**Kick-off: massage robot for physiotherapy practices**

Practices lose therapist hours to long, repetitive back massage. We will build a six-axis massage arm on a push cart, which one person wheels from couch to couch. Medical dealers will sell it to practices and small clinics, at 300 a year. Production cost must stay under €11,000.

**Treatment**
- The patient lies prone, with the back 700 to 800 mm above the floor.
- Reach from shoulder joint to tool mounting: at least 850 mm.
- Payload at the tool coupling: 3 kg, treatment head included.
- Pressing force: 60 N held steadily, 80 N in short presses.
- Staff change between a radio-frequency head and a suction head without tools.
- The wrist must take force sensors drilled to ISO 9409-1-40-4-M6.

**Cart**
- On the floor it stays within 650 × 550 mm, however the casters point.
- Folded height: at most 1,700 mm. Mass: at most 120 kg.
- Folded and braked, it takes a 150 N push at the handle from any side without tipping (IEC 60601-1).

**Safety and care**
- Patient and operator can each stop it. After a stop or a power cut, one person can lift the arm off the patient.
- Staff wipe it down between patients and spill gel on it. No cables may hang outside the arm.
- Supply: 230 V, 800 W, through a detachable lead with an IEC 60320 C14 inlet.

We assemble, wire and test in house, and have lathes, machining centres, a welding bay, printers and a paint booth. Our suppliers cover forgings, castings, extrusions, sheet metal, rubber, moulded and formed plastics, circuit boards, and catalogue drives and medical power units.

---

## What the couch and the patient ask

Three cases size the arm and its cart:

- 3 kg held at full stretch loads shoulder and elbow.
- 80 N on the head loads the wrist.
- A 150 N push at the handle loads the cart's footing.

The treatment face stands at 45° to the last axis. Pressed flat on a back, its centre lies 114 mm beside the wrist pitch axis J5. One outer electrode lies 25 mm further out.

## Standing close to the couch without tipping

| Choice | Option | Result |
|---|---|---|
| Shoulder | J1 upright over the posts | J2 stands at x = 24 and loses 200 mm of reach |
| | **J1 leaning 30° forward** | J2 stands at x = 224, while the posts stay near the middle of the base |
| Footing | Track at the 550 mm limit, 100 kg | 132 N sideways with the casters swung inward, still short |
| | The same at 120 kg | 159 N, but both allowances are used up; the 150 N push needs nearly all of both |
| | **Narrow track, low ballast** | At most 105 N sideways at 100 kg, too little; both flanks bear a printed no-pushing sign until the casters move out |
| Large covers | Injection moulded | An assumed €90,000 mould over 900 shells adds €100 to each |
| | **Vacuum formed** | Simple tools; trimming and bonded blocks cost labour |
| J5 reducer | Size 11, 7 N m rated, 11 peak | 80 N on an outer electrode asks 11.1 N m |
| | **Size 14, 7.7 rated, 19 peak** | Carries that press; 60 N held off-centre stays open |

The column curves back at couch height. Its front lies at x = 75 to 80 there, against about 261 at the base, so the couch end can stand over the base.

A 25 mm steel base plate, two ballast plates at the rear and three at the front keep the weight low. Two 40 × 40 × 4 posts rise from it and bend onto the J1 axis. Braces stiffen them, and the cables climb between them.

## An arm that folds over its own column

The links are 400 and 430 mm, with a 73 mm offset at the elbow and 143 mm from J5 to the coupling. Stretched, that gives 400 + √(430² + 73²) + 143 = 979 mm. The joints sit in pairs in three cast housings, so two hollow links complete the arm.

| Joint | Needs, N m | Rated / peak | Brake × 100 |
|---|---|---|---|
| J1 | half of the load's moment, because of the 30° lean, with J2 standing 88 mm out: about 36 straight to the side, so 36 × sin 45° = 25 at the hard stop | 75 / 110 | 150 |
| J2 | 29.4 N × 0.98 m = 29, plus about 33 own weight: 62 | 75 / 110 | 150 |
| J3 | 29.4 N × 0.58 m = 17, plus about 13 own weight: 30 | 33 / 57 | 60 |
| J4 | 80 N × 0.139 m = 11 | 27 / 37 | 60 |
| J5 | 60 N × 0.114 m = 6.8 steady; 11.1 in a press | 7.7 / 19 | 15 |
| J6 | 80 N × sin 45° × 0.025 m = 1.4 | 7 / 11 | 15 |

The arm's own weight is an estimate. J2 takes size 25, because size 20 peaks at 57 N m. J3 takes size 20, because size 17 is rated at 27.

All reducers are hollow 100:1 strain wave units, with crossed roller bearings that carry the link's tilting load. J2 at rated torque and 90°/s delivers 75 × 1.57 = 118 W, from a 300 W motor. The upper arm sees about 8 MPa at J2's peak torque, so the foundry's wall sets its thickness.

## A head that comes off by hand

The tool flange has the 40 mm ISO circle on a 50 mm face, which fits the 58 mm wrist barrel. A bought 200 N, 8 N m force sensor follows, then a socket with a sprung cross pin. Pressing the pin frees the head's 22 mm spigot. The coupling also carries radio frequency, signals and suction.

## Lines inside, gel outside

The drive bus, tool cable, suction hose and two camera leads run through the 11 mm bores of the arm's joint tubes. The tool cable and hose go on through the 7 mm bores of the wrist, beside the bus in J5 and four sensor cores in J6. Acetal guards keep them off the steel edges. Silicone closes the joint caps, and rubber bands lie beside the gaps of J4 to J6.

## Stopping and letting go

A stop button, the patient's hand switch and the controller each open a two-channel safety relay. It cuts the rail that feeds the gates and the brakes, and the brakes close by spring. A separate battery opens them while a button on the column is held.

With the brakes open, the stretched arm could swing to the side, where it tips the cart most easily. A 5 mm steel ring under J1's reducer screws has two tabs, which meet a 12 mm pin in the foot flange at 45° to each side. J1's peak of 110 N m puts 2.3 kN on the pin and bends it to about 200 MPa. The blow of an arm that swings into it is still to be worked out, and may ask for a thicker pin.

## How 300 a year shapes the pieces

| Pieces | Material | Process and what it asks |
|---|---|---|
| Column shells, base shroud, tray, trim panels | ABS | Vacuum forming: draft, trimmed openings |
| Top cover, rear panel, collar, grilles, trap well | ABS | Injection moulding: draft, even walls |
| Joint caps, hub covers, head shell | PC-ABS | Injection moulding; side cores for the snap fingers |
| Holster, hatch and its frame, head body, blocks, inlet bezel, camera bracket | PA12 | Powder printing; no tools |
| Lamp lens, light guide | PETG | Filament printing, solid |
| Housings, upper arm, forearm | A356 | Sand casting; stock at the bored seats |
| Flanges, hubs, motor cans, adapter plates, coupling socket, head spigot | 6061-T6 | Turning, drilling |
| Grip | 6061-T6 | Milling, tumbling |
| Motor shafts | 42CrMo4 | Turning, ground bearing seats |
| Cable tubes | 304 stainless | Sawn tube |
| Cable guards | Acetal | Turning |
| Electrodes | 316 stainless | Turning, polishing |
| Posts, braces | S235 | Bent or mitred tube, welded |
| Plates, ears, brackets, J1's stop ring | S235 | Laser cutting, some folded |
| Equipment trays | DX51D | Laser cutting, folding |
| Joint bands | EPDM | Cut from extruded tube |
| Drive, safety and head boards | FR4 | Etched and assembled |

We buy the motors, reducers, brakes, encoders, wrist drives, sensor, cameras, casters, medical supplies, transformer, safety relay, pump and radio-frequency generator.

## Building it and getting back in

1. Weld the frame, then drill the ears and the arm plate in a jig.
2. Bolt casters, frame, ballast and electrics to the base plate, and wire them.
3. Fit the shroud, rear shell, rear panel, front shell and top cover, and stick the printed no-pushing sign on both flanks.
4. Build the joints into their housings. J1's stop ring goes in under its reducer's screws, and the stop's pin is pressed into the foot flange on the bench. The wrist modules go in complete, because no hand reaches behind them.
5. Add the arm link by link, threading the lines, then close the caps and fit the cameras, force sensor, coupling and head.

For service, the collar unclips and the top cover lifts along the arm's foot. The front shell then comes off with the arm in place.

## Check against the brief

- **300 a year:** the processes suit it, but the hours per cart at machines, printers and benches are still to be added up.
- **€11,000:** not costed, which must be done before release. Formed shells, printed small parts, sand castings and bought reducers serve it.
- **Reach 850 mm:** met, 979 mm.
- **Back at 700 to 800 mm:** met. At 700 mm the head's centre still gets 930 mm out from J2.
- **3 kg:** not shown yet. J3 is tightest, at 30 of 33 N m with the load's centre at the coupling face and about 32 with it 60 mm further out; its own-weight share is to be weighed, and above 33 N m J3 needs a stronger motor, and above about 34 a larger reducer as well.
- **60 N steady:** to be tested. At rest the head's centre asks 6.8 of J5's 7.7 N m. Drag while stroking acts 222 mm from J5, so 5 N of it adds 1.1 N m, and one outer electrode alone asks 8.3 N m. The tool's weight helps in each case: an estimated 1.3 kg, centred 77 mm beside J5, takes off 1.0 N m, which leaves 6.9 with the drag and 7.3 on an outer electrode. Drag on an outer electrode asks 8.3 + 1.1 − 1.0 = 8.4, above the rating while the stroke lasts, so the test must include it. J5's average over a treatment must be worked out first; above 7.7 N m it needs a larger reducer, or a head whose face lies nearer its axis.
- **80 N short:** met, 11.1 of 19 N m at J5.
- **Tool-free change:** met for the radio-frequency head. The coupling has an air port for the suction head, which is still to be designed. **ISO pattern:** met, four M6 on a 40 mm circle.
- **Floor 650 × 550 mm:** met, 565 × 492 with the caster pedals swung out, and 565 × 550 once the casters move out for the push; that leaves no width to spare, so they must stop short of it by their tolerance, and it must be measured then. Above the floor, the folded head overhangs the base in front by about 170 mm.
- **Height 1,700 mm:** met, about 1,520.
- **Wheeled by one person:** to be tested at 119 kg, also over a door sill; if it goes too heavily, the casters need larger wheels.
- **Mass 120 kg:** rated at 100 kg; the parts add up to an estimated 109, and the steel that the push needs makes it 119, which leaves 1 kg. To be weighed before that steel is cut.
- **150 N push:** missed to the side. At 100 kg it takes at most 138 N with the casters in line and 105 N with them inward, and a little less toward the side where the upper arm lies. To front and rear it takes 140 N at 100 kg and 152 N at 109 kg, so that is to be tested. The casters must move out to the 550 mm limit, and the rear corners of the base plate and its covers must grow to take them. More steel, placed to centre the weight between the casters, must bring the cart to 119 kg: 132 × 1.19 = 157 N sideways with the casters inward, and 167 N to front and rear, which a push on the finished cart has to confirm.
- **Stops:** met, the operator's button and the patient's hand switch each open both channels. **Lifting the arm by hand:** provided; the effort is to be tested.
- **Wiping and gel:** no outside cables, met. Gel at the 1 to 1.5 mm running gaps of the joints and at the three hub covers, which have no seal, and resistance to disinfectants are to be tested.
- **230 V, C14:** met, by a 250 V C14 inlet. **800 W:** the supplies' outputs add up to 600 + 200 W and their losses come on top, so full output would miss it. The controller therefore slows all joints together before the drive bus takes more than 9 A, or 432 W. The brakes and the drives' logic take up to 0.8 A, or 38 W, beside it. With an assumed efficiency of 90% for the supplies and 95% for the transformer, the inlet then draws (432 + 38 + 200) / 0.855 = 784 W. The 16 W to spare rest on those assumptions, so the draw at the inlet is to be tested, and above 800 W the 9 A limit must come down. All joints at rated torque and full speed would take 552 W, of which 382 W is motion. At rest the torque that holds the arm so needs at most 170 W, and the limit never cuts it.

The other weak spot is the stretched arm. Straight to the side, an estimated 63 N down on the head would tip the cart. The controller keeps treatment in front, the cart parks end on to the couch, and the hard stop holds J1 within 45° when its brakes are released by hand as well. At 45° the head's centre stands at most 830 mm to the side instead of 1,174, with the arm sloping down to the couch. The cart's weight holds it with 110 N m, the arm takes about 30 of them, and (110 − 30) / (0.830 − 0.113) = 112 N. Straight ahead is then the weakest: (146 − 45) / 1.161, an estimated 87 N down on the head, still tips the cart. That stays open: the buyer must say what the arm has to bear there, and the front casters can move forward within the 85 mm of length still free.

The model that follows doesn't have the no-pushing signs yet. Nor does it have the wider footing and its steel, and these hold up its release.

design.py (build123d, millimetres) builds the pieces and their assembly, and ends with product, the parts list, where each made piece names the folder of its shop programs. Its other words: bodies: what moves as one, the first standing still; joins: how the copies of a body hold; joints: a tree, each at 0 in the pose drawn; stops: copies that meet at the end of a range; couples: gears, screws, belts and cables; rolls: how it runs on the floor; springs: their two ends; cables: drawn only; order: each copy with the way it comes from, and how far; show: about six seconds of the product at work; along: threaded on before the wire is fixed; yearly: how many are made in a year; spec: the ratings, loads, sizes and flows of such a product; drives: what moves each axis; tools: tool points with their payload; unit: two parts of one bought reducer or screw. Part 1 of 5:

FILE: design.py
"""Physiotherapy massage robot: a six-axis arm on a C-curved column that stands on four braked casters."""

import math
from collections import defaultdict, namedtuple
from functools import cache

from build123d import *


# ---------------------------------------------------------------- arm: axes and links
FOOT_X, FOOT_Z, TILT = 106, 1069, 30  # J1 where it leaves the collar, and its lean
SHOULDER_OFFSET, SHOULDER_RISE = 88, 84
UPPER_LENGTH = 400
ELBOW_OFFSET, ELBOW_RISE = 73, 83
FORE_LENGTH = 430
COUPLING_FACE = 143
UPPER_ANGLE, FORE_ANGLE, TOOL_ANGLE = 153.4, -10.6, 9.3
HEAD_ANGLE, HEAD_X, HEAD_Z = 45, 41.5, 60
RUNNING_GAP = 1

FOOT = Pos(FOOT_X, 0, FOOT_Z) * Rot(0, TILT, 0)
UPPER = Pos((FOOT * Pos(SHOULDER_OFFSET, 0, SHOULDER_RISE)).position) * Rot(0, -UPPER_ANGLE, 0)
FORE = Pos((UPPER * Pos(UPPER_LENGTH, 0, 0)).position) * Rot(0, -FORE_ANGLE, 0) * Pos(0, 0, ELBOW_OFFSET)
ELBOW = FORE * Pos(ELBOW_RISE, 0, 0) * Rot(0, -90, 0) * Rot(0, 0, 180)
WRIST = Pos((FORE * Pos(FORE_LENGTH, 0, 0)).position) * Rot(0, TOOL_ANGLE, 0)
NECK = WRIST * Pos(0, 0, COUPLING_FACE)
FACE = Pos(HEAD_X, 0, HEAD_Z) * Rot(0, HEAD_ANGLE, 0)  # the head's seam, from its neck

# Joint modules, along their axis from the seat in the housing toward the output
Module = namedtuple("Module", "size motor tube flange_d flange ring nose_d nose bolt_circle bolts bolt_length can_d stator_d stator_bore stator rotor "
                              "bearing bearing_d bearing_w shaft_d shaft_bore tube_d tube_wall brake_d brake brake_circle brake_screw encoder_d encoder board_circle small "
                              "boss_d out_circle out_screw out_length dowel web setback")
LARGE = Module(25, 25, 25, 85, 4, 18, 68, 19, 79, 12, 35, 73, 69, 43, 28, 18, 6903, 30, 7, 17, 13, 12, 0.5, 68, 13, 60, 16, 49, 9.5, 42, 3, 52, 40, 6, 16, 4, 7, 0.5)
MEDIUM = Module(17, 17, 17, 62, 3, 12, 48, 15, 56, 8, 25, 50, 46, 29, 22, 15, 6803, 26, 5, 17, 13, 12, 0.5, 49, 11, 42, 12, 49, 9.5, 42, 3, 40, 29, 5, 14, 4, 6, 1.5)
SMALL = Module(11, 11, 11, 50, 2.5, 8, 36, 12, 44, 6, 20, 38, 34, 22, 15, 10, 6801, 21, 5, 12, 9, 8, 0.5, 37, 9, 31, 12, 37, 8.5, 31, 2, 28, 18, 3, 10, 2, 4, 2)
BENDING = MEDIUM._replace(size=20, tube=20, flange_d=70, nose_d=55, nose=18, bolt_circle=64, bolts=12, boss_d=44, out_circle=33)  # J3 carries forearm and payload: the medium motor behind a larger reducer
PITCHING = SMALL._replace(size=14, flange_d=55, nose_d=42, bolt_circle=49, boss_d=34, out_circle=25)  # J5 bears the force of the massage: the small motor behind a larger reducer
RATIO, OUT_SCREWS, BOLT, PILOT, LIP, PRELOAD, SEAT_RING = 100, 6, 3, 1.5, 1, 1, 13
AIR_GAP, BOND, SLIP, TIGHT, SHAFT_STEP, SHAFT_FLAT = 0.5, 0.04, 0.04, 0.06, 2.5, 0.6
GUARD_COLLAR, GUARD_COLLAR_H = 1.2, 1
REAR_GUARD_COLLAR, REAR_GUARD_RISE, REAR_GUARD_COVER, REAR_GUARD_TIGHT = (1, 0.5), 0.8, 0.15, 0.15  # its collar, its height over the board, how far it stands inside the tube's bore, and its press fit
CLIP_T, CLIP_W, CLIP_GROOVE = 1, 1.8, (1.1, 0.4)  # the ring that holds the motor's fixed bearing, and its groove's width and depth
ENCODER_BEARINGS, READ_GAP, RING_LIP = {12: (6702, 15, 21, 4), 8: (6700, 10, 15, 3)}, 0.3, 0.5  # by the cable tube's diameter: number, bore, outside, width
DRIVE_BOARD_D, DRIVE_BOARD_BORE, BOARD_T, WRIST_DRIVE_BORE, WRIST_DRIVE_T = 60, 13, 1.6, 10, 3
LEAD_NOTCH, CONVERTER, CONVERTER_R, CONVERTER_ANGLE = (3.5, 13), (8, 11, 5), 12.5, 225  # on the wrist drives: a notch's width and the radius of its floor, and the force sensor's converter
CAST_WALL, STOCK, DRAFT = 4.5, 1.5, 1
LEAN = math.tan(math.radians(DRAFT + 0.1))

# Paired housings: barrel A stands on Z with its output down; barrel B lies along Y with its output toward hand
Pair = namedtuple("Pair", "a_module b_module offset rise a_d a_end a_seat b_d b_end b_seat a_rim b_rim a_crown b_crown hand passage")
# The passage between the barrels follows the outside of their waist, so that no lump freezes last: rows of x, y from, y to, z from, z to, and its section in parts of that width and height
SHOULDER_PASSAGE = ((16, -29, 31, 18, 80), (40, -19, 43, 30, 99), (64, 0, 46, 52, 114))
ELBOW_PASSAGE = ((13, -23, 24, 45, 67), (33, -14, 34, 44, 89), (53, 6, 38, 59, 104))
PASSAGE_SECTION = [(0.03, 0.3), (0, 0.6), (0.05, 0.9), (0.3, 1), (0.65, 0.99), (0.93, 0.92), (0.98, 0.72), (0.78, 0.43), (0.55, 0.15), (0.32, 0), (0.14, 0.09)]
SHOULDER_PAIR = Pair(LARGE, LARGE, SHOULDER_OFFSET, SHOULDER_RISE, 87, -4, -4, 96, 84, 70, -2, -2, 18, 18, 1, SHOULDER_PASSAGE)
ELBOW_PAIR = Pair(MEDIUM, BENDING, ELBOW_OFFSET, ELBOW_RISE, 73, 4, 25, 75, 68, 68, -10, -7, 12, 14, -1, ELBOW_PASSAGE)
CAP_WALL, CAP_MARGIN, CAP_SLOPE, CAP_GAP, CAP_SEAT_WALL = 2.2, 1.5, 10, 0.9, 3  # a cap stands on its fingers; a bead of sealant closes the gap to the rim, which stays as cast
TONGUE_REACH, TONGUE_LEAN = 15, 50  # where the rim rises above a cap's dome: how far in from the barrel its tongue starts, and the slope that it lies at
CAP_FINGERS, COVER_FINGERS, WRIST_FINGERS, COLLAR_FINGERS = (102, 134, 226, 258), (60, 120, 240, 300), (10, 170, 215, 325), (15, 90, 165)
FINGER_W, FINGER_T, FINGER_LENGTH, BARB, RAMP, GROOVE_W, GROOVE_DEPTH = 9, 1.2, 10, 0.5, 0.5, 3, 0.9

# Links: rows of x, y from, y to, half height
UPPER_ROWS = [(0, 86.5, 139, 46.5), (50, 86.5, 139, 43), (120, 86.5, 137, 41.5), (250, 86.5, 131, 41), (340, 86.5, 127, 40), (400, 86.5, 124.5, 36.5)]
UPPER_FULLNESS, UPPER_WALL, FORE_WALL = 2.8, 4, 3.8
FORE_START, FORE_D, FORE_SOCKET_D, FORE_SCREW_X, FORE_SCREWS = 80, 73, 62, 83.8, 8
FORE_ROWS = [(88, -36.5, 36.5, 36.5), (135, -34.5, 37, 35.7), (185, -22, 41, 31), (240, -3, 52, 26.5), (300, 22, 70, 25), (360, 46, 86, 27), (400, 55.5, 90, 29.5), (430, 56.5, 90.5, 30.8)]
Hub = namedtuple("Hub", "module x d near far seat")
SHOULDER_HUB = Hub(LARGE, 0, 95, SHOULDER_PAIR.b_end + RUNNING_GAP, 141, SHOULDER_PAIR.b_seat)
ELBOW_HUB = Hub(BENDING, UPPER_LENGTH, 77, ELBOW_PAIR.b_end + RUNNING_GAP, 127, ELBOW_PAIR.b_seat)  # 1 mm proud of the barrel, for a wall round the reducer
WRIST_HUB = Hub(PITCHING, FORE_LENGTH, 64, 55, 92, 50)
HUB_COVER_H = 5

# The hard stop of J1: its angle to each side; width, reach and thickness of the ring's tabs; diameter, length and radius of the pin's place
TURN_STOP, TURN_TAB, TURN_PIN = 45, (16, 56, 5), (12, 30, 50)

# Cameras, in a bracket on the far flank of the forearm: J4 rolls them to look straight down on the back
CAMERA_X, CAMERA_Y, CAMERA_LEAN, CAMERA_BRACKET, CAMERA_FLOOR, CAMERA_RIM = 190, 52.5, 8, (144, 31, 12), 3, 4
CAMERAS = {"Depth camera": (-16, 22, 12), "Thermal camera": (42, 11, 10)}  # place in the bracket, half the distance of the screws, hole for the lead
DEPTH_CAMERA, THERMAL_CAMERA, CAMERA_DEPTH, LENS_D, LENS_SPACING = (80, 25), (30, 26), 22, 12, 25
CAMERA_BOLTS, CAMERA_BOSS = [(-65, 0), (65, 0)], (11, -15)  # the bosses inside the forearm: diameter and end
CAMERA_BUSH = (1.5, 15)  # how far it narrows the hole for a lead, and its length
CAMERA_AT = Pos(CAMERA_X, CAMERA_Y, 0) * Rot(0, 0, CAMERA_LEAN) * Rot(-90, 0, 0)  # X along the forearm, Z the way that they look

# Wrist housing: the roll barrel stands on Z, the pitch barrel lies along Y
ROLL_D, ROLL_END, ROLL_SEAT = 58, 87, 72
PITCH_D, PITCH_END = 65, WRIST_HUB.near - RUNNING_GAP
MITRE_Y, MITRE_ANGLE, WRIST_CAP_H, WRIST_CATCH = -8.5, 33, 12, 15
BAND_W, BAND_T, BAND_STRETCH = 7, 1.75, 1.5
BAND_SEATS = {4: FORE_D - 2 * BAND_T, 5: 62, 6: 56}  # diameters under the rubber bands

# Tool: flange to ISO 9409-1-40-4-M6, force sensor and quick coupling
ISO_D, ISO_CIRCLE, ISO_RECESS, ISO_PIN, ISO_FACE = 50, 40, 25, 6, 105
TOOL_D, SENSOR_START, SENSOR_END, SOCKET_CIRCLE = 57, 88, 120, 44
SENSOR_RIM, SENSOR_TAB = 2.5, (4, 8, 1.5)  # the rim over the band, and the tab at the seam: its reach, width and thickness
SPIGOT_D, SPIGOT_LENGTH, SPIGOT_PLATE_D, SPIGOT_PLATE, CONTACT_D, CONTACT_H = 22, 16, 50, 5, 16, 6.5
NOSE_RELIEF = 0.04  # off the diameter of the spigot's nose, which swells when its contact block is pressed in
CONTACT_PIN, CONTACT_GAP, CONTACT_KEY = 1, 0.5, (2, 2.5)  # a half round key, width and length, clocks each block
# Each RF contact is sunk in a sealed turret of its own, 12 mm along the plastic from the nearest signal pin; the third turret is the air port
RF_PORTS, RF_SUNK, AIR_PORT, SIGNAL_PINS = [(2.6, 4), (2.6, -4)], 3.5, (-3, 0), [(x, side * y) for x, y in ((-2.8, 5), (-5.6, 3)) for side in (1, -1)]
PORT_D, PORT_H, PORT_BORE, PORT_SEAL = 4, 4.5, 1.5, (2.5, 1, 2.6)  # the turrets, and their O-rings' bore, cord and height
HOSE_D, HOSE_BORE, HOSE_TAIL, LEAD_OUTLET = 3, 2, 6, (2, 4, 3)  # the suction hose and the length of its tails; x, diameter and length of the boss for the tool cable
LATCH_X, LATCH_Z, LATCH_D, LATCH_TRAVEL, LATCH_SEAT, LATCH_END, LATCH_FLOOR = 12.5, -10, 6, 5.5, -22, 7, 19
KEY_AT, NECK_SCREWS = (-13.5, -13.5), [(-19, 0), (7, 19), (4, -20)]

# Head: circles of the neck (x, z, tilt, diameter), and the outlines of the two shells (r, z)
NECK_ROWS = [(0, 0.3, 0, 57), (0.5, 5.5, 2, 56.5), (6.3, 15, 14, 50), (14.7, 26.5, 31, 47.5), (21, 37, 41, 59), (26.9, 45.4, 45, 77)]
HEAD_BACK = [(51.5, 0), (51, -7), (47.5, -15), (39, -21.5)]
HEAD_FRONT = [(51.5, 0.4), (50.5, 10), (46.5, 20), (40, 29)]
HEAD_WALL, HEAD_LIP_D, HEAD_LIP, HEAD_LIP_R, HEAD_LEAD_IN = 2.5, 98, 3, 0.8, 0.5  # the lead-in of the body clears the round at the root of the lip
ELECTRODES, ELECTRODE_CIRCLE, ELECTRODE_D, ELECTRODE_H, ELECTRODE_R = 4, 50, 26, 20, 9  # neighbours stand 9 mm apart, so that gel does not bridge them
HEAD_BOARD_D, HEAD_BOARD_BORE, HEAD_BOSS, WASHER_T = 64, 7, 5, 0.5
PROBE_D, PROBE_FLANGE = 4, (7, 1.6)  # a thermistor touches the skin in each gap between two electrodes, where the current crosses
SEAL_BORE, SEAL_CORD, SEAL_RECESS = 6, 1.5, (9.2, 1.2)  # an O-ring under each electrode, squeezed 20%, keeps the gel out

# ---------------------------------------------------------------- cart: covers
# Column: rows of z, rear x, widest x, front x, half width, fullness behind and in front
COLUMN_ROWS = [(240, -255, 59, 270, 236, 2.45, 2.8), (270, -253, 36, 236, 222, 2.45, 2.7), (330, -250, -2, 184, 196, 2.4, 2.4), (420, -243, -39, 130, 166, 2.3, 2.1),
               (510, -234, -60, 94, 145, 2.2, 2.1), (630, -220, -70, 75, 128, 2.2, 2.1), (720, -206, -64, 80, 123, 2.2, 2.1), (840, -181, -38, 109, 129, 2.3, 2.05),
               (960, -148, 17, 171, 148, 2.3, 2.1), (1050, -124, 86, 238, 167, 2.3, 2.1), (1140, -101, 180, 320, 187, 2.3, 2.1)]
COLUMN_LEVELS = (238, 260, 282, 306, 335, 372, 420, 470, 520, 575, 630, 680, 730, 785, 840, 900, 960, 1020, 1075, 1130)
COLUMN_FOOT, COLUMN_WALL, SHELL_WALL, SEAM = 270, 3.2, 3, 0.5
INSIDE_R = SHELL_WALL / 2  # where two walls of a moulded cover meet
SHELL_DRAFT = 3  # the shells meet at a slight ridge, so that they leave their tools
SEAM_X, SEAM_WAIST, SEAM_TOP = (36, -70, 82), 633, 1044  # the seam's x at the foot, the waist and the top
TOP_FACE, TOP_BAND, TOP_CORNER = -16, 18.5, 39  # along J1, from the collar's top
BACK_X, BACK_Z, BACK_LEAN, BACK_BAND = -52.5, 1096, 27.5, 14
BACK = Pos(BACK_X, 0, BACK_Z) * Rot(0, BACK_LEAN - 90, 0)  # the flat of the rear panel: X up its slope, Z out of it
COLLAR_D, COLLAR_TOP_D, COLLAR_WALL, COLLAR_GAP, COVER_HOLE, COVER_SCREWS = 192, 150, 2.5, 1.5, 154, 61
GRIP_TOP, GRIP_END, GRIP_W, GRIP_T, GRIP_ARCH, GRIP_RISE, GRIP_SCREWS, GRIP_FOOT = -4.5, -175, 36, 4, (-26, -94), 13, (-19, -130), 10
GRIP_RECESS, GRIP_RECESS_W, GRIP_RECESS_DEPTH, GRIP_RECESS_R, POCKET_WALL = (-31, -117), 86, 26, 3, 2.4  # four fingers pass on either side of the strap
GRIP_SEAT = -16  # the feet of the grip pass through the rear panel and stand on steel
POWER_BUTTON, STOP_BUTTON = (-207, 19), (-247, 22)  # place down the rear panel, hole
LAMP_Z, LAMP_W, GUIDE_TOP, GUIDE_W = (290, 412), 26, 692, 8
HATCH_Z, HATCH_W, HATCH_R = (472, 546), 100, 8
HATCH_LEDGE, HATCH_WALL, HATCH_BACK, HATCH_ARM, HATCH_NOTCH = 5, 1.5, 62, (42, 1.8), (36, 19)  # the frame behind the hatch, its snap arms and its finger notch
TRAP_X, TRAP_D, TRAP_H, TRAP_NECK, TRAP_CLIP, TRAP_TAILS = 55, 30, 50, (27, 36, 42), 1.6, (5, 45)  # the liquid trap behind the hatch, its neck, its clip's wall, and the y and height of its tails
WELL, WELL_R, WELL_WALL, WELL_FLANGE, WELL_DRAFT, SUMP = (96, 76, 31), 6, 2, 5, 2, 10  # the closed well round the trap, and its depth under the sill of the hatch
DRAIN_Y, DRAIN_D, DRAIN_BORE, DRAIN_WAY, DRAIN_OUTLET = -24, 8, 6, 4, (148, -125)  # the hose that drains it to the floor
LED_STRIP = (8, 1.6)  # width and thickness, behind the light guide
# On the far flank of the front shell: the holster of the patient's hand switch, which also carries the button that releases the brakes
HOLSTER_X, HOLSTER_Z, HOLSTER_FACE, HOLSTER_R, HOLSTER_WALL = (-45, 24), (682, 732), 153, 6, 1.6
RELEASE_BUTTON, CORD_Z, HAND_SWITCH, HAND_SWITCH_D, HAND_SWITCH_H = (-24, 716), 693, (7, 136, 685), 24, 85
# Screw pockets of the front shell: z, y, and the x of the ear behind each
POCKETS = [(1004, 139, 57), (841, 115, -23), (654, 109, -50), (510, 124, -50), (435, 137, -28), (293, 190, 50)]
POCKET_D, POCKET_FLOOR, BLOCK_H, BLOCK_HALF, BLOCK_HOLE, BLOCK_NOSE = 8.7, 25, 18, 7, 5, 1.2  # the blocks behind the pockets, in which the screws float by 0.5
REAR_FIXINGS = {1: 94, 4: 119}  # the ears that also carry the rear shell, and the y of that screw

# Base: rows of z, rear x, front x, half width
BASE_ROWS = [(115, -263.5, 262.5, 232.5), (170, -260.5, 259.5, 229.5), (215, -258, 257, 227), (240, -256.5, 255.5, 225.7), (252, -255.7, 252.5, 225), (262, -255, 245.5, 224),
             (270, -254.5, 238.5, 223), (280, -253.9, 229, 221.7)]
BASE_MID, BASE_FULLNESS = 40, (2.45, 2.8)
TRAY_Z, TRAY_R, SHROUD_Z, GRILLE_Z, PAINT = 121, 4, 137, 242, 0.05
REAR_GRILLE_END, FRONT_GRILLE_END, GRILLE_T, SLOT_W, SLOT_PITCH, SLOT_Z = -97, 210, 3.4, 4, 8.5, 250
GATE_TAB, SHUT_OFF = (1.8, 9), 3  # behind the middle of each grille, clear of the shroud: its width at the foot and its reach from the skin, and the draft of its sides
PANEL_TOP, PANEL_END, PANEL_R, PANEL_T = 230, 122, 45, 2
STRIP_Z, STRIP_H, STRIP_END, STRIP_T = 173, 24, 172, 3
INLET_X, INLET_Z, INLET_FACE, BEZEL_BACK, BEZEL_LAP = (62, 128), 234, 205, 210.5, 10
INLET_BODY, INLET_FLANGE, INLET_SCREWS = (47, 27, 42), (68, 29, 2), [(29.5, 0), (-29.5, 0)]
INLET_BRACKET_W, INLET_BRACKET_T, INLET_FOOT, INLET_FOOT_SCREWS = 72, 5, 36, [(22, 8), (-22, 8)]
CASTER_X, CASTER_Y, TRAIL, WHEEL_D, WHEEL_W, HUB_D = 183.5, 147, 34.5, 80, 28, 52

# ---------------------------------------------------------------- cart: frame and electrics
# Base plate and ballast put the 109 kg midway between the casters. Folded, with the casters swung inward, it bears 159 N m to the front and to the rear: 150 N at the grip.
# To the side the narrow track bears 145 N with the casters in line and 110 N with them swung inward, so the cart is parked end on, and its flanks bear the no-pushing sign of IEC 60601-1
BASE_T, FOOT_PLATE_T, ARM_PLATE_T, EAR_T, BRACKET_T = 25, 10, 12, 5, 3
DECK = TRAY_Z + SHELL_WALL + BASE_T
BASE_PLATE_INSET = 10.5
FOOT_PLATE, FOOT_WINDOW = (-105, 160, 108), (-35, 90, 40)
FRAME_BOLTS = [(x, side * 96) for x in (-90, -42, 0, 147) for side in (1, -1)]
TUBE, TUBE_WALL, TUBE_R, POST_X, POST_Y, POST_BEND = 40, 4, 6, -64, 62, 120
BRACE_X, BRACE_LEAN = 132, 30
FOOT_FLANGE_D, FOOT_FLANGE_T, FOOT_SPIGOT_D, FOOT_BOLTS = 150, 14, 70, (30, 58)
ARM_PLATE, ARM_PLATE_TAB, FOOT_DOWEL = (150, 170), (-96, 50), (62, 0)
BALLAST_T, BALLASTS, BALLAST_X, BALLAST_HALF, BALLAST_BOLTS, TRANSFORMER_X = 25, 2, (-241, -112), 122, (-145, 98), -164
FRONT_BALLASTS, FRONT_BALLAST_X, FRONT_BALLAST_HALF, FRONT_BALLAST_BOLTS, FRONT_BALLAST_NOTCH = 3, (162, 241), 128, (202, 106), (216, 18)  # the fans stand on them, and draw through them
TRANSFORMER_D, TRANSFORMER_H = 150, 68
TRAY_SIZE, TRAY_T, TRAY_LIP, TRAY_POST_HOLES, TRAY_BOX_HOLES, CLINCH_D = (200, 164), 2, 14, 84, (80, 28), 5.4
TRAYS = [(-1, 420), (-1, 635), (1, 635)]  # behind or in front of the posts, height
GRIP_BRACKET_SPAN, GRIP_BRACKET_END = (121, 161), -143
TIE_W, TIE_START, TIE_END, TIE_SCREWS, TIE_SLOT = 44, 77, 7.5, [(86, 12), (86, -12)], 9
CABLE_BAR_Z, GROMMET_D, GROMMET_BORE, LANES = 735, 9, 5, {"Power button": -28, "Stop button": -14, "Drive bus": 0, "Tool cable": 14, "Hose": 28}  # the y at which each line passes the cable bar
FAN, FAN_AT, FAN_HOLES, BALLAST_AIRWAY = 60, [(200, 56), (200, -56)], [(25, 25), (-25, -25)], 50
TRAY_SCREWS = [(a * CASTER_X, b * 105) for a in (1, -1) for b in (1, -1)]
SHROUD_SCREWS = {"left": (-5, 207), "right": (-5, -207), "front": (226, 0)}
# Units on the base plate: middle, length, width, height; each has a screw tab at both ends. They and the boxes on the trays are drawn without their terminals
DECK_UNITS = {"Arm supply": ((20, -152), 230, 80, 41), "Auxiliary supply": ((-3, 139), 184, 54, 27), "Shunt regulator": ((-10, 184), 130, 30, 26), "Vacuum pump": ((127, 143), 72, 40, 45)}
FOOT_UNITS = {"Safety relay": ((73, -96.5), 122, 22.5, 115), "Release battery": ((73, 96.5), 122, 22.5, 48)}  # on the foot plate
TRAY_UNITS = {"RF generator": (150, 90), "Arm controller": (140, 70), "Vision computer": (110, 45)}  # width and depth
SAFETY_BOARD, SAFETY_AT, SAFETY_HOLES, STANDOFF_H = (110, 72), (28, 0), (50, 31), 14

# ---------------------------------------------------------------- threads and screws
PITCH = {2: 0.4, 3: 0.5, 4: 0.7, 5: 0.8, 6: 1, 8: 1.25, 10: 1.5, 12: 1.75}
TAP_DRILL = {2: 1.6, 3: 2.5, 4: 3.3, 5: 4.2, 6: 5, 8: 6.8, 10: 8.5, 12: 10.2}
CLEAR = {2: 2.4, 3: 3.4, 4: 4.5, 5: 5.5, 6: 6.6, 8: 9, 10: 11}
CAP_HEAD = {2: (3.8, 1.5), 3: (5.5, 2.5), 4: (7, 3), 5: (8.5, 4), 6: (10, 5), 8: (13, 6), 10: (16, 8)}
INNER_RING = {6903: 21.2, 6803: 19.9, 6801: 14.9}


# ================================================================ curves and sketches
def smooth(rows, x):
    """The values of the rows at x, on a curve that flows through them."""
    def rate(i, c):
        a, m, b = rows[max(i - 1, 0)], rows[i], rows[min(i + 1, len(rows) - 1)]
        if a is m or b is m:
            return (b[c] - a[c]) / (b[0] - a[0])
        return ((m[c] - a[c]) / (m[0] - a[0]) * (b[0] - m[0]) + (b[c] - m[c]) / (b[0] - m[0]) * (m[0] - a[0])) / (b[0] - a[0])
    k = max(0, min(len(rows) - 2, sum(row[0] <= x for row in rows) - 1))
    h = rows[k + 1][0] - rows[k][0]
    t = (x - rows[k][0]) / h
    return [(1 + 2 * t) * (1 - t) ** 2 * rows[k][c] + t * (1 - t) ** 2 * h * rate(k, c) + t * t * (3 - 2 * t) * rows[k + 1][c] + t * t * (t - 1) * h * rate(k + 1, c)
            for c in range(1, len(rows[0]))]


def steps(first, last, count):
    return [first + (last - first) * k / count for k in range(count + 1)]


def oval(angle, fullness):
    """A point of the unit superellipse."""
    c, s = math.cos(angle), math.sin(angle)
    r = (abs(c) ** fullness + abs(s) ** fullness) ** (-1 / fullness)
    return r * c, r * s


def inset(surface, level, angle, depth, axis):
    """The point at that level which lies depth under a lofted surface, measured square to it."""
    if not depth:
        return surface(level, angle)
    source = level
    for _ in range(3):
        at = surface(source, angle)
        normal = (surface(source, angle + 1e-3) - surface(source, angle - 1e-3)).cross(surface(source + 0.5, angle) - surface(source - 0.5, angle)).normalized()
        source = level + depth * normal.dot(axis)
    point = at - normal * depth
    return point + axis * (level - point.dot(axis))


def closed_curve(points):
    return Wire([Edge.make_spline(points, periodic=True, parameters=list(range(len(points) + 1)))])


def round_angles(count, start=0.0):
    return [start + 2 * math.pi * k / count for k in range(count)]


def chamfered(points):
    """A closed outline in which each corner (r, z, c) is broken by c."""
    out = []
    for k, point in enumerate(points):
        if len(point) == 2:
            out.append(point)
            continue
        for other in (points[k - 1], points[(k + 1) % len(points)]):
            run = math.dist(point[:2], other[:2])
            out.append(tuple(point[i] + (other[i] - point[i]) * point[2] / run for i in (0, 1)))
    return out


def outline(points, plane=Plane.XZ):
    with BuildSketch(plane) as sketch:
        Polygon(*chamfered(points), align=None)
    return sketch.sketch


def rounded(start, *moves, plane=Plane.XZ):
    """A closed sketch: a move is a point, or (via, end) for an arc."""
    with BuildSketch(plane) as sketch:
        with BuildLine():
            at = start
            for move in (*moves, start):
                end = move[1] if isinstance(move[0], tuple) else move
                if isinstance(move[0], tuple):
                    ThreePointArc(at, *move)
                elif math.dist(at, end) > 1e-6:
                    Line(at, end)
                at = end
        make_face()
    return sketch.sketch


def slab(x, y, z, mode=Mode.ADD, at=Location()):
    """A box between the given limits."""
    with Locations(at * Pos(min(x), min(y), min(z))):
        Box(abs(x[1] - x[0]), abs(y[1] - y[0]), abs(z[1] - z[0]), align=Align.MIN, mode=mode)


def rod(d, start, end, mode=Mode.ADD, at=Location(), spots=((0, 0),)):
    """Cylinders along the Z of at, between two levels."""
    with Locations(*[at * Pos(x, y, (start + end) / 2) for x, y in spots]):
        Cylinder(d / 2, abs(end - start), mode=mode)


def circle(d, count, start=0):
    return [(d / 2 * math.cos(a), d / 2 * math.sin(a)) for a in round_angles(count, math.radians(start))]


ALONG_X, ALONG_Y, FLIP = Rot(0, 90, 0), Rot(-90, 0, 0), Rot(180, 0, 0)
CUT, KEEP = Mode.SUBTRACT, Mode.INTERSECT
FAR = (-600, 1200)

# A group of holes that enter the XY plane of at from above. how: drill, tap or ream; head: counterbore (diameter, depth); sink: countersink diameter
Holes = namedtuple("Holes", "at spots d depth how through head sink", defaults=("drill", True, None, None))


def drilled_depth(holes):
    return holes.depth + (0 if holes.through else {"drill": 0, "tap": 2 * PITCH.get(holes.d, 0), "ream": 1}[holes.how])


def drill_size(holes):
    return {"drill": holes.d, "tap": TAP_DRILL.get(holes.d), "ream": round(holes.d - (0.2 if holes.d < 13 else 0.5), 1)}[holes.how]


def drill(*groups):
    cutters = []
    for holes in groups:
        r, mouth, core = holes.d / 2, [(holes.d / 2, 0)], []
        if holes.head:
            mouth = [(holes.head[0] / 2, 0), (holes.head[0] / 2, -holes.head[1]), (r, -holes.head[1])]
        if holes.sink:
            mouth = [(holes.sink / 2, 0), (r, r - holes.sink / 2)]
        if drilled_depth(holes) > holes.depth:
            core = [(drill_size(holes) / 2, -holes.depth), (drill_size(holes) / 2, -drilled_depth(holes))]
        cutter = Solid.revolve(outline([(0, 0), *mouth, (r, -holes.depth), *core, (0, -drilled_depth(holes))]).face(), 360, Axis.Z)
        cutters += [cutter.moved(holes.at * Pos(x, y)) for x, y in holes.spots]
    add(cutters, mode=CUT)


def threads(*groups):
    """The tapped holes among the groups, as the product lists them."""
    return [{"male": False, "d": h.d, "pitch": PITCH[h.d], "from": tuple((h.at * Pos(x, y, 0)).position), "to": tuple((h.at * Pos(x, y, -h.depth)).position)}
            for h in groups if h.how == "tap" for x, y in h.spots]


def up(z):
    return Pos(0, 0, z)


def down(z):
    return Pos(0, 0, z) * FLIP


def corners(x, y):
    return [(x, y), (-x, y), (-x, -y), (x, -y)]


def turn(profile, mode=Mode.ADD, at=Location()):
    """Revolves a half section (r, z) about the Z of at."""
    revolve(outline(profile, Plane(at * Plane.XZ.location)), Axis(at.position, Plane(at).z_dir), mode=mode)


def ring(outer, inner, start, end, mode=Mode.ADD, at=Location()):
    turn([(inner / 2, start), (outer / 2, start), (outer / 2, end), (inner / 2, end)], mode, at)


def window(z, width, radius):
    """A rounded opening in the middle of a shell, seen along X."""
    with BuildSketch(Plane.YZ) as sketch:
        with Locations((0, sum(z) / 2)):
            RectangleRounded(width, z[1] - z[0], radius)
    return sketch.sketch


def channel(width, leg, t):
    """Section of a bent channel in the YZ plane: the web's outside on z = 0, the legs up, inner radius t."""
    y, k = width / 2, 1 - math.sqrt(0.5)
    return rounded((-y, leg), (-y, 2 * t), ((-y + 2 * t * k, 2 * t * k), (-y + 2 * t, 0)), (y - 2 * t, 0), ((y - 2 * t * k, 2 * t * k), (y, 2 * t)), (y, leg), (y - t, leg), (y - t, 2 * t),
                   ((y - t - t * k, t + t * k), (y - 2 * t, t)), (-y + 2 * t, t), ((-y + t + t * k, t + t * k), (-y + t, 2 * t)), (-y + t, leg), plane=Plane.YZ)


# ================================================================ skin of the cart
def shell_point(side, z, angle, depth=0):
    """A point of the front (1) or rear (-1) shell; angle runs from seam to seam and a little past."""
    def surface(z, angle):
        rear, widest, front, half, behind, ahead = smooth(COLUMN_ROWS, z)
        tip, (u, v) = (front if side > 0 else rear), oval(angle, ahead if side > 0 else behind)
        lean = math.tan(math.radians(SHELL_DRAFT)) * abs(tip - widest)
        return Vector(widest + (tip - widest) * u, side * (half * max(abs(v), u < 0) - lean * u * abs(v)) * math.copysign(1, v), z)
    return inset(surface, z, angle, depth, Vector(0, 0, 1))


def shell_curve(side, z, depth, past):
    points = [shell_point(side, z, a, depth) for a in steps(-math.pi / 2 - past, math.pi / 2 + past, 20)]
    return Edge.make_spline(points, parameters=list(range(len(points))))


@cache
def column_half(side, depth=0):
    """The solid behind the front or the rear skin, reaching a little past the seam."""
    curves = [shell_curve(side, z, depth, 0.08 + 0.02 * depth) for z in (COLUMN_LEVELS[0] - depth, *COLUMN_LEVELS[1:-1], COLUMN_LEVELS[-1] + depth)]
    return Solid.make_loft([Wire([c.trim(0, 0.5), c.trim(0.5, 1), Edge.make_line(c @ 1, c @ 0)]) for c in curves])


@cache
def column_top(depth=0):
    """The upper column all round, from which the top cover and the rear panel are cut."""
    def curve(z):
        return closed_curve([shell_point(side, z, a, depth) for side in (1, -1) for a in steps(-math.pi / 2, math.pi / 2, 16)[:-1]])
    return Solid.make_loft([curve(z) for z in steps(700 - depth, 1135 + depth, 10)])


def top_line(top_depth, back_depth):
    """Side view of the column's top at a depth under its two flats: front end, start, middle and end of the round, rear end."""
    radius = TOP_CORNER - (top_depth + back_depth) / 2
    top, back = Plane(FOOT).z_dir, Plane(BACK).z_dir
    a, b = FOOT.position.dot(top) + TOP_FACE - top_depth - radius, BACK.position.dot(back) - back_depth - radius
    det = top.X * back.Z - top.Z * back.X
    centre = Vector((a * back.Z - b * top.Z) / det, 0, (b * top.X - a * back.X) / det)
    start, end = centre + top * radius, centre + back * radius
    points = start + Plane(FOOT).x_dir * 300, start, centre + (top + back).normalized() * radius, end, end - Plane(BACK).x_dir * 420
    return [(p.X, p.Z) for p in points]


def under_top(top_depth, back_depth):
    front, start, middle, end, rear = top_line(top_depth, back_depth)
    return rounded(front, start, (middle, end), rear, (-300, rear[1]), (-300, 200), (front[0], 200))


def seam_line(shift):
    """Two arcs that meet at the waist: for each its centre and radius."""
    arcs = []
    for x, z in ((SEAM_X[0], COLUMN_FOOT), (SEAM_X[2], SEAM_TOP)):
        radius = ((z - SEAM_WAIST) ** 2 + (x - SEAM_X[1]) ** 2) / (2 * (x - SEAM_X[1]))
        arcs.append((SEAM_X[1] + radius, radius - shift))
    return arcs


def seam_point(z, shift=0):
    centre, radius = seam_line(shift)[z > SEAM_WAIST]
    return centre - math.sqrt(radius ** 2 - (z - SEAM_WAIST) ** 2), z


def beside_seam(side):
    at = lambda z: seam_point(z, side * SEAM)
    return rounded(at(240), (at(400), at(SEAM_WAIST)), (at(900), at(1140)), (side * 400, 1140), (side * 400, 240))


def base_surface(z, angle):
    rear, front, half = smooth(BASE_ROWS, z)
    u, v = oval(angle, BASE_FULLNESS[math.cos(angle) > 0])
    return Vector(BASE_MID + (front - BASE_MID if u > 0 else BASE_MID - rear) * u, half * v, z)


def base_point(z, angle, depth=0):
    return inset(base_surface, z, angle, depth, Vector(0, 0, 1))


def base_curve(z, depth=0):
    return closed_curve([base_point(z, a, depth) for a in round_angles(40)])


@cache
def base_body(depth, low, high):
    return Solid.make_loft([base_curve(z, depth) for z in steps(low, high, math.ceil((high - low) / (5 if high > INLET_Z + 5 else 15)))])


# ================================================================ skin of the arm
@cache
def waist(pair):
    """The twisted blend between the two barrels of a paired housing: it leaves each of them on a tangent."""
    along, taper = 0.86 * pair.offset, math.tan(math.radians(DRAFT))

    def ends(angle):
        c, s = math.cos(angle), math.sin(angle)
        r = pair.a_d / 2 - 0.25
        y, z = 0.98 * r * c, along * s * (0.8 - 0.15 * s)
        a = Vector(math.sqrt(r ** 2 - y ** 2), y, pair.rise + z)
        leave = Vector(y * y / a.X, -y, -z).normalized()
        y = along * c * (0.72 + 0.14 * c)
        r = pair.b_d / 2 - 0.25 - abs(y) * taper
        z = 0.975 * r * s
        b = Vector(pair.offset - math.sqrt(r ** 2 - z ** 2), y, pair.rise + z)
        return a, leave, b, Vector(z * z / (pair.offset - b.X), y, z).normalized()

    def point(angle, t):
        a, leave, b, arrive = ends(angle)
        pull = 0.33 * (b - a).length
        return a * (1 - t) ** 3 + (a + leave * pull) * 3 * t * (1 - t) ** 2 + (b - arrive * pull) * 3 * t * t * (1 - t) + b * t ** 3

    angles = round_angles(20, math.pi / 2)
    loops = [closed_curve([point(a, t) for a in angles]) for t in steps(0, 1, 3)]
    cores = [closed_curve([Vector(x, 15 * math.cos(a), pair.rise + 15 * math.sin(a)) for a in angles]) for x in (-5, pair.offset + 5)]
    faces = [*Shell.make_loft(loops).faces(), *Shell.make_loft([cores[0], loops[0]], True).faces(), *Shell.make_loft([loops[-1], cores[1]], True).faces(), *map(Face, cores)]
    return Solid(Shell(faces)).fix()


Barrel = namedtuple("Barrel", "seat end cap d rim crown module")


def barrels(pair, hand=None):
    """Each barrel's seat (Z toward the output), its end above that seat, and its cap (Z out through it, X at the other barrel)."""
    out = Pos(pair.offset, 0, pair.rise) * Rot(-90 * (hand or pair.hand), 0, 0)
    return (Barrel(down(pair.a_seat), pair.a_seat - pair.a_end, up(pair.rise), pair.a_d, pair.a_rim, pair.a_crown, pair.a_module),
            Barrel(out * up(pair.b_seat), pair.b_end - pair.b_seat, out * Rot(0, 180, 0), pair.b_d, pair.b_rim, pair.b_crown, pair.b_module))


def over_rim(barrel, at=Location(), lift=0):
    """Side view of all that lies beyond a barrel's rim, which rises toward the other barrel."""
    r, rim = barrel.d / 2, barrel.rim + lift
    top = barrel.crown + 0.3 * r + lift
    return rounded((-r - 10, rim), (-0.05 * r, rim), ((0.45 * r, rim + 0.24 * (top - rim)), (r, top)), (r + 25, top + 28), (r + 25, 90), (-r - 10, 90), plane=Plane(at * Plane.XZ.location))


def roof(sketch, at, reach, lean=0):
    """The sketch drawn out to both sides of the XZ plane of at, falling away by the foundry's draft."""
    plane, fall = Plane(at), math.tan(math.radians(DRAFT + 0.2))
    halves = [Solid.extrude(sketch.face(), (plane.y_dir * side - (plane.z_dir - plane.x_dir * lean) * fall) * reach) for side in (1, -1)]
    return halves[0].fuse(halves[1])


def beyond_rim(barrel, at=Location(), lift=0):
    return roof(over_rim(barrel, at, lift), at, barrel.d / 2 + 4, 0.8)


@cache
def paired_block(pair):
    """The outside of a paired housing, right-handed, before the rim of barrel B is cut."""
    a, b = barrels(pair, 1)
    r, taper = pair.b_d / 2, math.tan(math.radians(DRAFT + 0.1))
    with BuildPart() as part:
        rod(pair.a_d, pair.a_end, pair.rise + 75)
        turn([(0, -70), (r - 70 * taper, -70), (r, 0), (r - pair.b_end * taper, pair.b_end), (0, pair.b_end)], at=b.seat * up(-pair.b_seat) * Rot(0, 0, 20))
        add(waist(pair))
        add(beyond_rim(a, a.cap), mode=CUT)
    return part.part


def barrel_room(m, d, end, length):
    """Half section of the cored room in a barrel, from its seat, where stock is left for the pilot bore."""
    inner = m.can_d / 2 - STOCK
    return [(0, -length), (d / 2 - CAST_WALL, -length), (d / 2 - CAST_WALL, -SEAT_RING - 3), (inner, -SEAT_RING), (inner, end + 25), (0, end + 25)]


def paired_room(pair):
    """The core of a paired housing, right-handed: a room in each barrel with its two prints, and the passage between them."""
    rooms = []
    for barrel in barrels(pair, 1):
        at = barrel.seat * Rot(0, 0, 190)
        section = outline(barrel_room(barrel.module, barrel.d, barrel.end, (barrel.cap.position - barrel.seat.position).length + 50), Plane(at * Plane.XZ.location))
        rooms.append(Solid.revolve(section.face(), 360, Axis(at.position, Plane(at).z_dir)))
    sections = [closed_curve([Vector(x, y0 + u * (y1 - y0), z0 + v * (z1 - z0)) for u, v in PASSAGE_SECTION]) for x, y0, y1, z0, z1 in pair.passage]
    return [*rooms, Solid.make_loft(sections)]


def handed(shape, pair):
    return shape if pair.hand > 0 else shape.mirror(Plane.XZ)


@cache
def dome(barrel, wall=0):
    """A cap's outside: its edge is rounded on the free side and runs out toward the other barrel."""
    r, edge, top = barrel.d / 2 - CAP_MARGIN - wall, 0.14 * barrel.d - wall, barrel.crown - wall
    slope = math.tan(math.radians(CAP_SLOPE))

    def loop(shrink, z):
        return closed_curve([Vector(x, y, z + slope * x) for a in round_angles(24, math.pi) for x, y in [(0.3 * shrink + (r - 0.7 * shrink) * math.cos(a), (r - 0.7 * shrink) * math.sin(a))]])
    rim = [loop(edge * (1 - math.cos(a)), top - edge * (1 - math.sin(a))) for a in steps(0, 1.5, 6)]
    return Solid.make_loft(rim).fuse(Solid.make_loft([loop(-0.8, top - edge - 30 - wall), rim[0]]))


def link_surface(rows, fullness):
    def surface(x, angle):
        near, far, half = smooth(rows, x)
        u, v = oval(angle, fullness)
        return Vector(x, (near + far) / 2 + (far - near) / 2 * u, half * v)
    return surface


def link_body(rows, fullness, wall=0, past=0):
    surface = link_surface(rows, fullness)
    return Solid.make_loft([closed_curve([inset(surface, x, a, wall, Vector(1, 0, 0)) for a in round_angles(20)]) for x in steps(rows[0][0] - past, rows[-1][0], 14)])


MITRE = Pos(0, MITRE_Y, 0) * Rot(90 + MITRE_ANGLE, 0, 0)


def beyond_mitre(lift=0):
    at = MITRE * Rot(0, 0, 90)
    return roof(outline([(-75, lift), (75, lift), (75, 70), (-75, 70)], Plane(at * Plane.XZ.location)), at, 40)


WRIST_CAP_AT = Rot(90, 0, 0)
WRIST_RIM = WRIST_CAP_AT.inverse() * MITRE


@cache
def wrist_dome(wall=0):
    """The outside of the wrist's cap, in the frame of that cap; it runs on below its rim."""
    r, slant = PITCH_D / 2 - CAP_MARGIN - wall, math.cos(math.radians(MITRE_ANGLE))

    def loop(f, z):
        return Wire([Edge.make_ellipse(r * f / slant, r * f, Plane(up(z / slant) * WRIST_RIM * Rot(0, 0, 90)))])
    crown = [loop(math.cos(a) ** 0.7, (WRIST_CAP_H - wall) * math.sin(a) - 0.5) for a in steps(0, 1.45, 7)]
    return Solid.make_loft(crown).fuse(Solid.make_loft([loop(1, -35 - wall), crown[0]]))


def neck_body(wall=0):
    return Solid.make_loft([Wire.make_circle(d / 2 - wall, Plane(Pos(x, 0, z) * Rot(0, tilt, 0))) for x, z, tilt, d in NECK_ROWS])


def bowl(points, wall=0):
    """Half section of a head shell's outside, or of the room in it."""
    way = math.copysign(1, points[-1][1])
    curve = [(r - wall, z - way * wall * k / (len(points) - 1)) for k, (r, z) in enumerate(points)]
    with BuildSketch(Plane.XZ) as sketch:
        with BuildLine():
            Spline(*curve)
            Polyline(curve[-1], (0, curve[-1][1]), (0, curve[0][1]), curve[0])
        make_face()
    return sketch.sketch


# ================================================================ joint modules
Levels = namedtuple("Levels", "plate ring output wave front stator_top stator_bottom rotor rear bottom brake encoder")


def levels(m):
    """Where the parts of a module lie along its axis."""
    plate = 2 * m.flange
    front = plate - LIP - m.bearing_w
    stator_top = front - m.setback  # the end winding of a narrow stator stays clear behind the boss of the fixed bearing
    rear = stator_top - m.stator - 1 - m.bearing_w
    bottom = rear - PRELOAD - LIP
    return Levels(plate, plate + m.ring, plate + m.ring + m.nose, plate + 0.75 * m.ring + 2, front, stator_top, stator_top - m.stator,
                  stator_top - (m.stator + m.rotor) / 2, rear, bottom, bottom - m.brake, bottom - m.brake - m.encoder)


def bolt_spots(m):
    return circle(m.bolt_circle, m.bolts, 180 / m.bolts)


def out_spots(m):
    return circle(m.out_circle, OUT_SCREWS, 180 / OUT_SCREWS)


def dowel_spot(m):
    return [(m.out_circle / 2, 0)]


def lead_spot(m, angle=90):
    """Where the lead of the motor runs back to the drive; that of the brake lies opposite."""
    return circle(m.brake_circle - 2, 1, angle)


def motor_can_profile(m):
    z, bore, seat = levels(m), (m.stator_d + BOND) / 2, m.bearing_d / 2
    return [(m.flange_d / 2, m.flange, 0.3), (m.flange_d / 2, 0, 0.3), (m.can_d / 2, 0), (m.can_d / 2, z.bottom, 0.6), (seat - 2.5, z.bottom), (seat - 2.5, z.bottom + LIP),
            (seat, z.bottom + LIP), (seat, z.stator_bottom - 1, 0.4), (bore - 1, z.stator_bottom - 1), (bore - 1, z.stator_bottom), (bore, z.stator_bottom), (bore, m.flange, 0.4)]

def motor_can_holes(m):
    z = levels(m)
    floor = z.stator_bottom - 1 - z.bottom
    return [Holes(up(m.flange), bolt_spots(m), CLEAR[BOLT], m.flange), Holes(down(z.bottom), circle(m.brake_circle - 2, 3), m.small, floor, "tap"),
            Holes(down(z.bottom), [(x, -y) for x, y in lead_spot(m)], CLEAR[m.small], floor)]


def make_motor_can(m):
    with BuildPart() as part:
        turn(motor_can_profile(m))
        drill(*motor_can_holes(m))
    return part.part


def adapter_plate_profile(m):
    """The seat of the fixed bearing is M7: its lip takes the rearward thrust of the wave generator, and a retaining ring the forward one."""
    z, seat, spigot, nose = levels(m), (m.bearing_d - 0.01) / 2, m.stator_d / 2, (m.boss_d + 0.2 - SLIP) / 2
    groove, low, high = clip_groove(m)
    return [(nose, z.plate + PILOT, 0.4), (nose, z.plate), (m.flange_d / 2, z.plate, 0.3), (m.flange_d / 2, m.flange, 0.3), (spigot, m.flange), (spigot, m.flange - PILOT, 0.4),
            (seat + 2.5, m.flange - PILOT), (seat + 2.5, z.front - LIP, 0.6), (seat - 1.5, z.front - LIP), (seat - 1.5, z.front), (seat, z.front),
            (seat, low), (groove, low), (groove, high), (seat, high), (seat, z.plate + PILOT, 0.4)]


def clip_groove(m):
    """Radius and both flanks of the groove in front of the fixed bearing."""
    low = levels(m).plate - LIP
    return m.bearing_d / 2 + CLIP_GROOVE[1], low, low + CLIP_GROOVE[0]


def make_retaining_ring(m):
    r, low, _ = clip_groove(m)
    with BuildPart() as part:
        ring(2 * r, 2 * (r - CLIP_W), low, low + CLIP_T)
        slab((0, r), (-2.5, 2.5), (low, low + CLIP_T), CUT)
    return part.part


def adapter_plate_holes(m):
    return [Holes(up(levels(m).plate), bolt_spots(m), CLEAR[BOLT], m.flange)]


def make_adapter_plate(m):
    with BuildPart() as part:
        turn(adapter_plate_profile(m))
        drill(*adapter_plate_holes(m))
    return part.part


def shaft_end_d(m):
    return m.shaft_d - 0.4


def shaft_tail(m):
    return levels(m).brake - 3 + RING_LIP


def motor_shaft_profile(m, grind=0):
    """The bearing seats are k5; grind is the stock that the lathe leaves on them."""
    z, end, seat, hub = levels(m), (shaft_end_d(m) - BOND) / 2, (m.shaft_d + 0.01) / 2 + grind, (m.shaft_d + SHAFT_STEP - BOND) / 2
    return [(end, z.wave, 0.3), (end, z.plate - LIP), (seat, z.plate - LIP), (seat, z.front), (hub, z.front, 0.3), (hub, z.rotor), (hub + 1, z.rotor), (hub + 1, z.rotor - 1.5),
            (hub, z.rotor - 1.5), (hub, z.rear + m.bearing_w), (seat, z.rear + m.bearing_w), (seat, z.rear), (end, z.rear), (end, shaft_tail(m), 0.3),
            (m.shaft_bore / 2, shaft_tail(m)), (m.shaft_bore / 2, z.wave)]


def shaft_flats(m):
    """The flats for the wave generator, and for the brake disc and the encoder ring: their distance from the axis and their spans. The brake disc stops on the end of its flat."""
    z = levels(m)
    return shaft_end_d(m) / 2 - SHAFT_FLAT, ((z.plate + 1.5, z.wave), (shaft_tail(m), z.bottom - 1.5))


def make_motor_shaft(m):
    flat, spans = shaft_flats(m)
    with BuildPart() as part:
        turn(motor_shaft_profile(m))
        for span in spans:
            slab((-10, 10), (flat, 20), span, CUT)
    return part.part


def tube_span(m):
    return levels(m).encoder + 1, levels(m).output - LIP


def cable_tube_holes(m):
    """Both mouths are countersunk, because the cables twist in them."""
    return [Holes(mouth(z), [(0, 0)], m.tube_d - 2 * m.tube_wall, 2, sink=m.tube_d - 0.6 * m.tube_wall) for mouth, z in zip((down, up), tube_span(m))]


def make_cable_tube(m):
    with BuildPart() as part:
        ring(m.tube_d, m.tube_d - 2 * m.tube_wall, *tube_span(m))
        drill(*cable_tube_holes(m))
    return part.part


def make_stator(m):
    z = levels(m)
    with BuildPart() as part:
        turn([(m.stator_bore / 2, z.rotor), (m.stator_bore / 2 + 1, z.stator_bottom), (m.stator_d / 2, z.stator_bottom), (m.stator_d / 2, z.rotor + m.rotor), (m.stator_d / 2 - 1.5, z.rotor + m.rotor),
              (m.stator_d / 2 - 1.5, z.stator_top, 1), (m.stator_bore / 2 + 1, z.stator_top, 1), (m.stator_bore / 2, z.rotor + m.rotor)])
    return part.part


def make_rotor(m):
    z = levels(m)
    with BuildPart() as part:
        ring(m.stator_bore - 2 * AIR_GAP, m.shaft_d + SHAFT_STEP, z.rotor, z.rotor + m.rotor)
    return part.part


def ball_track(m, play, mode):
    r = 0.26 * m.bearing_w
    with Locations(up(m.bearing_w / 2)):
        Torus(INNER_RING[m.bearing] / 2 + r - 0.6, r + play, mode=mode)


def make_bearing_inner(m):
    with BuildPart() as part:
        ring(INNER_RING[m.bearing], m.shaft_d, 0, m.bearing_w)
        ball_track(m, 0.02, CUT)
    return part.part


def make_bearing_outer(m):
    with BuildPart() as part:
        bore = INNER_RING[m.bearing] / 2 + 0.25
        turn([(bore, 0), (m.bearing_d / 2, 0, 0.3), (m.bearing_d / 2, m.bearing_w, 0.3), (bore, m.bearing_w)])
        ball_track(m, 0, Mode.ADD)
    return part.part


def make_wave_washer(m):
    with BuildPart() as part:
        ring(m.bearing_d - 0.3, m.bearing_d - 4, 0, PRELOAD)
    return part.part


def make_circular_spline(m):
    """With the outer ring of the crossed roller bearing."""
    z, bore = levels(m), m.boss_d / 2 + 0.1
    with BuildPart() as part:
        turn([(bore, z.plate, 0.4), (m.flange_d / 2, z.plate, 0.4), (m.flange_d / 2, z.ring, 0.3), (m.nose_d / 2, z.ring), (m.nose_d / 2, z.output - PILOT - 1, 0.8), (bore, z.output - PILOT - 1)])
        drill(Holes(up(z.ring), bolt_spots(m), CLEAR[BOLT], m.ring))
    return part.part


def flexspline_holes(m):
    depth = m.out_length - m.web + 1
    return [Holes(up(levels(m).output), out_spots(m), m.out_screw, depth, "tap"), Holes(up(levels(m).output), dowel_spot(m), m.dowel, m.dowel + 2)]


def make_flexspline(m):
    """With the inner ring of the crossed roller bearing, which is the output face. The cable tube stops on a lip in its bore."""
    z, r, tube, lip = levels(m), m.boss_d / 2, (m.tube_d + BOND) / 2, m.tube_d / 2 - m.tube_wall
    with BuildPart() as part:
        turn([(r - 0.8, z.plate + 2.5), (r, z.plate + 2.5), (r, z.output, 0.4), (lip, z.output), (lip, z.output - LIP), (tube, z.output - LIP), (tube, z.wave + 3, 0.5),
              (r - 0.8, z.wave + 3)])
        drill(*flexspline_holes(m))
    return part.part


def keyed_disc(m, d, start, end):
    """A disc whose bore takes a flatted end of the motor shaft."""
    with BuildSketch(Plane.XY.offset(start)) as sketch:
        Circle(d / 2)
        Circle(shaft_end_d(m) / 2, mode=CUT)
        with Locations((0, shaft_flats(m)[0] + BOND / 2 + 0.5)):
            Rectangle(9, 1)
    extrude(sketch.sketch, amount=end - start)


def make_wave_generator(m):
    """Its hub stands on the inner ring of the fixed bearing."""
    z = levels(m)
    with BuildPart() as part:
        keyed_disc(m, m.boss_d - 1.8, z.plate + 2.5, z.wave)
        ring(m.shaft_d + SHAFT_STEP, shaft_end_d(m), z.plate - LIP, z.plate + 2.5)
    return part.part


def brake_holes(m):
    z = levels(m)
    return [Holes(down(z.brake), circle(m.brake_circle - 2, 3), CLEAR[m.small], m.brake, head=(CAP_HEAD[m.small][0] + 0.4, m.small + 0.5)),
            Holes(down(z.brake), circle(m.board_circle, 3, 60), m.small, 7, "tap"), Holes(up(z.bottom), lead_spot(m), CLEAR[m.small], m.brake)]


def brake_disc_d(m):
    return m.brake_circle - 2 - CLEAR[m.small] - 2.5


def make_brake(m):
    z, bore = levels(m), m.shaft_d / 2 + 0.8
    with BuildPart() as part:
        ring(m.brake_d, 2 * bore, z.brake, z.bottom)
        rod(brake_disc_d(m) + 1, z.bottom - 1.3, z.bottom - 3.7, CUT)
        drill(*brake_holes(m))
    return part.part


def make_brake_disc(m):
    with BuildPart() as part:
        keyed_disc(m, brake_disc_d(m), levels(m).bottom - 3.5, levels(m).bottom - 1.5)
    return part.part


def encoder_ring_d(m):
    return m.board_circle - 8


def encoder_bearing(m):
    """Bore, outside and both faces of the bearing in which the output ring and the rear end of the cable tube run."""
    _, bore, outside, width = ENCODER_BEARINGS[m.tube_d]
    face = shaft_tail(m) - RING_LIP - READ_GAP
    return bore, outside, face - width, face


def make_encoder(m):
    """The case with the read heads of both rings and the seat of its bearing; the drive board stands on its three pillars."""
    z, spots, (_, seat, back, face) = levels(m), circle(m.board_circle, 3, 60), encoder_bearing(m)
    with BuildPart() as part:
        ring(m.encoder_d, encoder_ring_d(m) + 1, z.brake - 4.5, z.brake)
        ring(m.encoder_d, seat, z.brake - 4.5 + READ_GAP, face)
        ring(seat + 2, seat, back, face)
        rod(CLEAR[m.small] + 2.4, z.brake - 4, z.encoder, spots=spots)
        drill(Holes(up(z.brake), spots + lead_spot(m) + lead_spot(m, 270), CLEAR[m.small], m.encoder))
    return part.part


def make_encoder_bearing(m):
    bore, outside, back, face = encoder_bearing(m)
    with BuildPart() as part:
        ring(outside, bore + SLIP, back, face)
    return part.part


def make_motor_ring(m):
    """Its lip stops on the end of the shaft."""
    tail = shaft_tail(m)
    with BuildPart() as part:
        keyed_disc(m, encoder_ring_d(m), tail, tail + 2)
        ring(encoder_ring_d(m), m.shaft_bore, tail - RING_LIP, tail)
    return part.part


def make_output_ring(m):
    """Its hub runs in the encoder's bearing, which centres it and sets its gap."""
    z, (hub, seat, back, face), r, bore = levels(m), encoder_bearing(m), encoder_ring_d(m) / 2, (m.tube_d + BOND) / 2
    with BuildPart() as part:
        turn([(bore, z.encoder + 1), (r, z.encoder + 1), (r, z.brake - 4.5), (seat / 2 + 1.5, z.brake - 4.5), (seat / 2 + 1.5, back - 0.3), (hub / 2 + 0.6, back - 0.3), (hub / 2 + 0.6, back),
              (hub / 2, back), (hub / 2, face), (bore, face, 0.5)])
    return part.part


def make_drive_board():
    peg, back, half = BUS_PLUG_PEGS
    with BuildPart() as part:
        ring(DRIVE_BOARD_D, DRIVE_BOARD_BORE, 0, BOARD_T)
        drill(Holes(up(BOARD_T), circle(LARGE.board_circle, 3, 60), 3.2, BOARD_T))
        drill(*(Holes(up(BOARD_T) * Rot(0, 0, angle), [(BUS_PLUG_R - back, side * half) for side in (1, -1)], peg, BOARD_T) for angle in BUS_PLUG_ANGLES))
    return part.part


def make_wrist_drive():
    """The leads of motor, brake and encoder end in three notches, so that the wired module passes the bore of the housing."""
    width, floor = LEAD_NOTCH
    with BuildPart() as part:
        ring(SMALL.encoder_d, WRIST_DRIVE_BORE, 0, WRIST_DRIVE_T)
        drill(Holes(up(WRIST_DRIVE_T), circle(SMALL.board_circle, 3, 60), CLEAR[SMALL.small], WRIST_DRIVE_T))
        for angle in (90, 270, ENCODER_LEAD):
            slab((floor, SMALL.encoder_d), (-width / 2, width / 2), (0, WRIST_DRIVE_T), CUT, Rot(0, 0, angle))
    return part.part


CONVERTER_AT = Rot(0, 0, CONVERTER_ANGLE) * Pos(CONVERTER_R, 0, WRIST_DRIVE_T)  # from the underside of the drive of J6


def make_sensor_converter():
    with BuildPart() as part:
        Box(*CONVERTER, align=(Align.CENTER, Align.CENTER, Align.MIN))
    return part.part


def in_wrist(m):
    return m.motor == SMALL.motor


def rear_guard_bore(m):
    return m.tube_d - 2 * m.tube_wall - 2 * REAR_GUARD_COVER


def rear_guard_profile(m):
    """From the underside of the drive. It stands still with the lines, and keeps them off the board's bore and off the mouth of the turning tube."""
    (hole, t), (collar, thick) = (WRIST_DRIVE_BORE, WRIST_DRIVE_T) if in_wrist(m) else (DRIVE_BOARD_BORE, BOARD_T), REAR_GUARD_COLLAR
    r, bore, top = (hole + REAR_GUARD_TIGHT) / 2, rear_guard_bore(m) / 2, t + REAR_GUARD_RISE
    return [(r, top, 0.3), (r, 0), (r + collar, 0), (r + collar, -thick), (bore, -thick, 0.3), (bore, top, 0.6)]
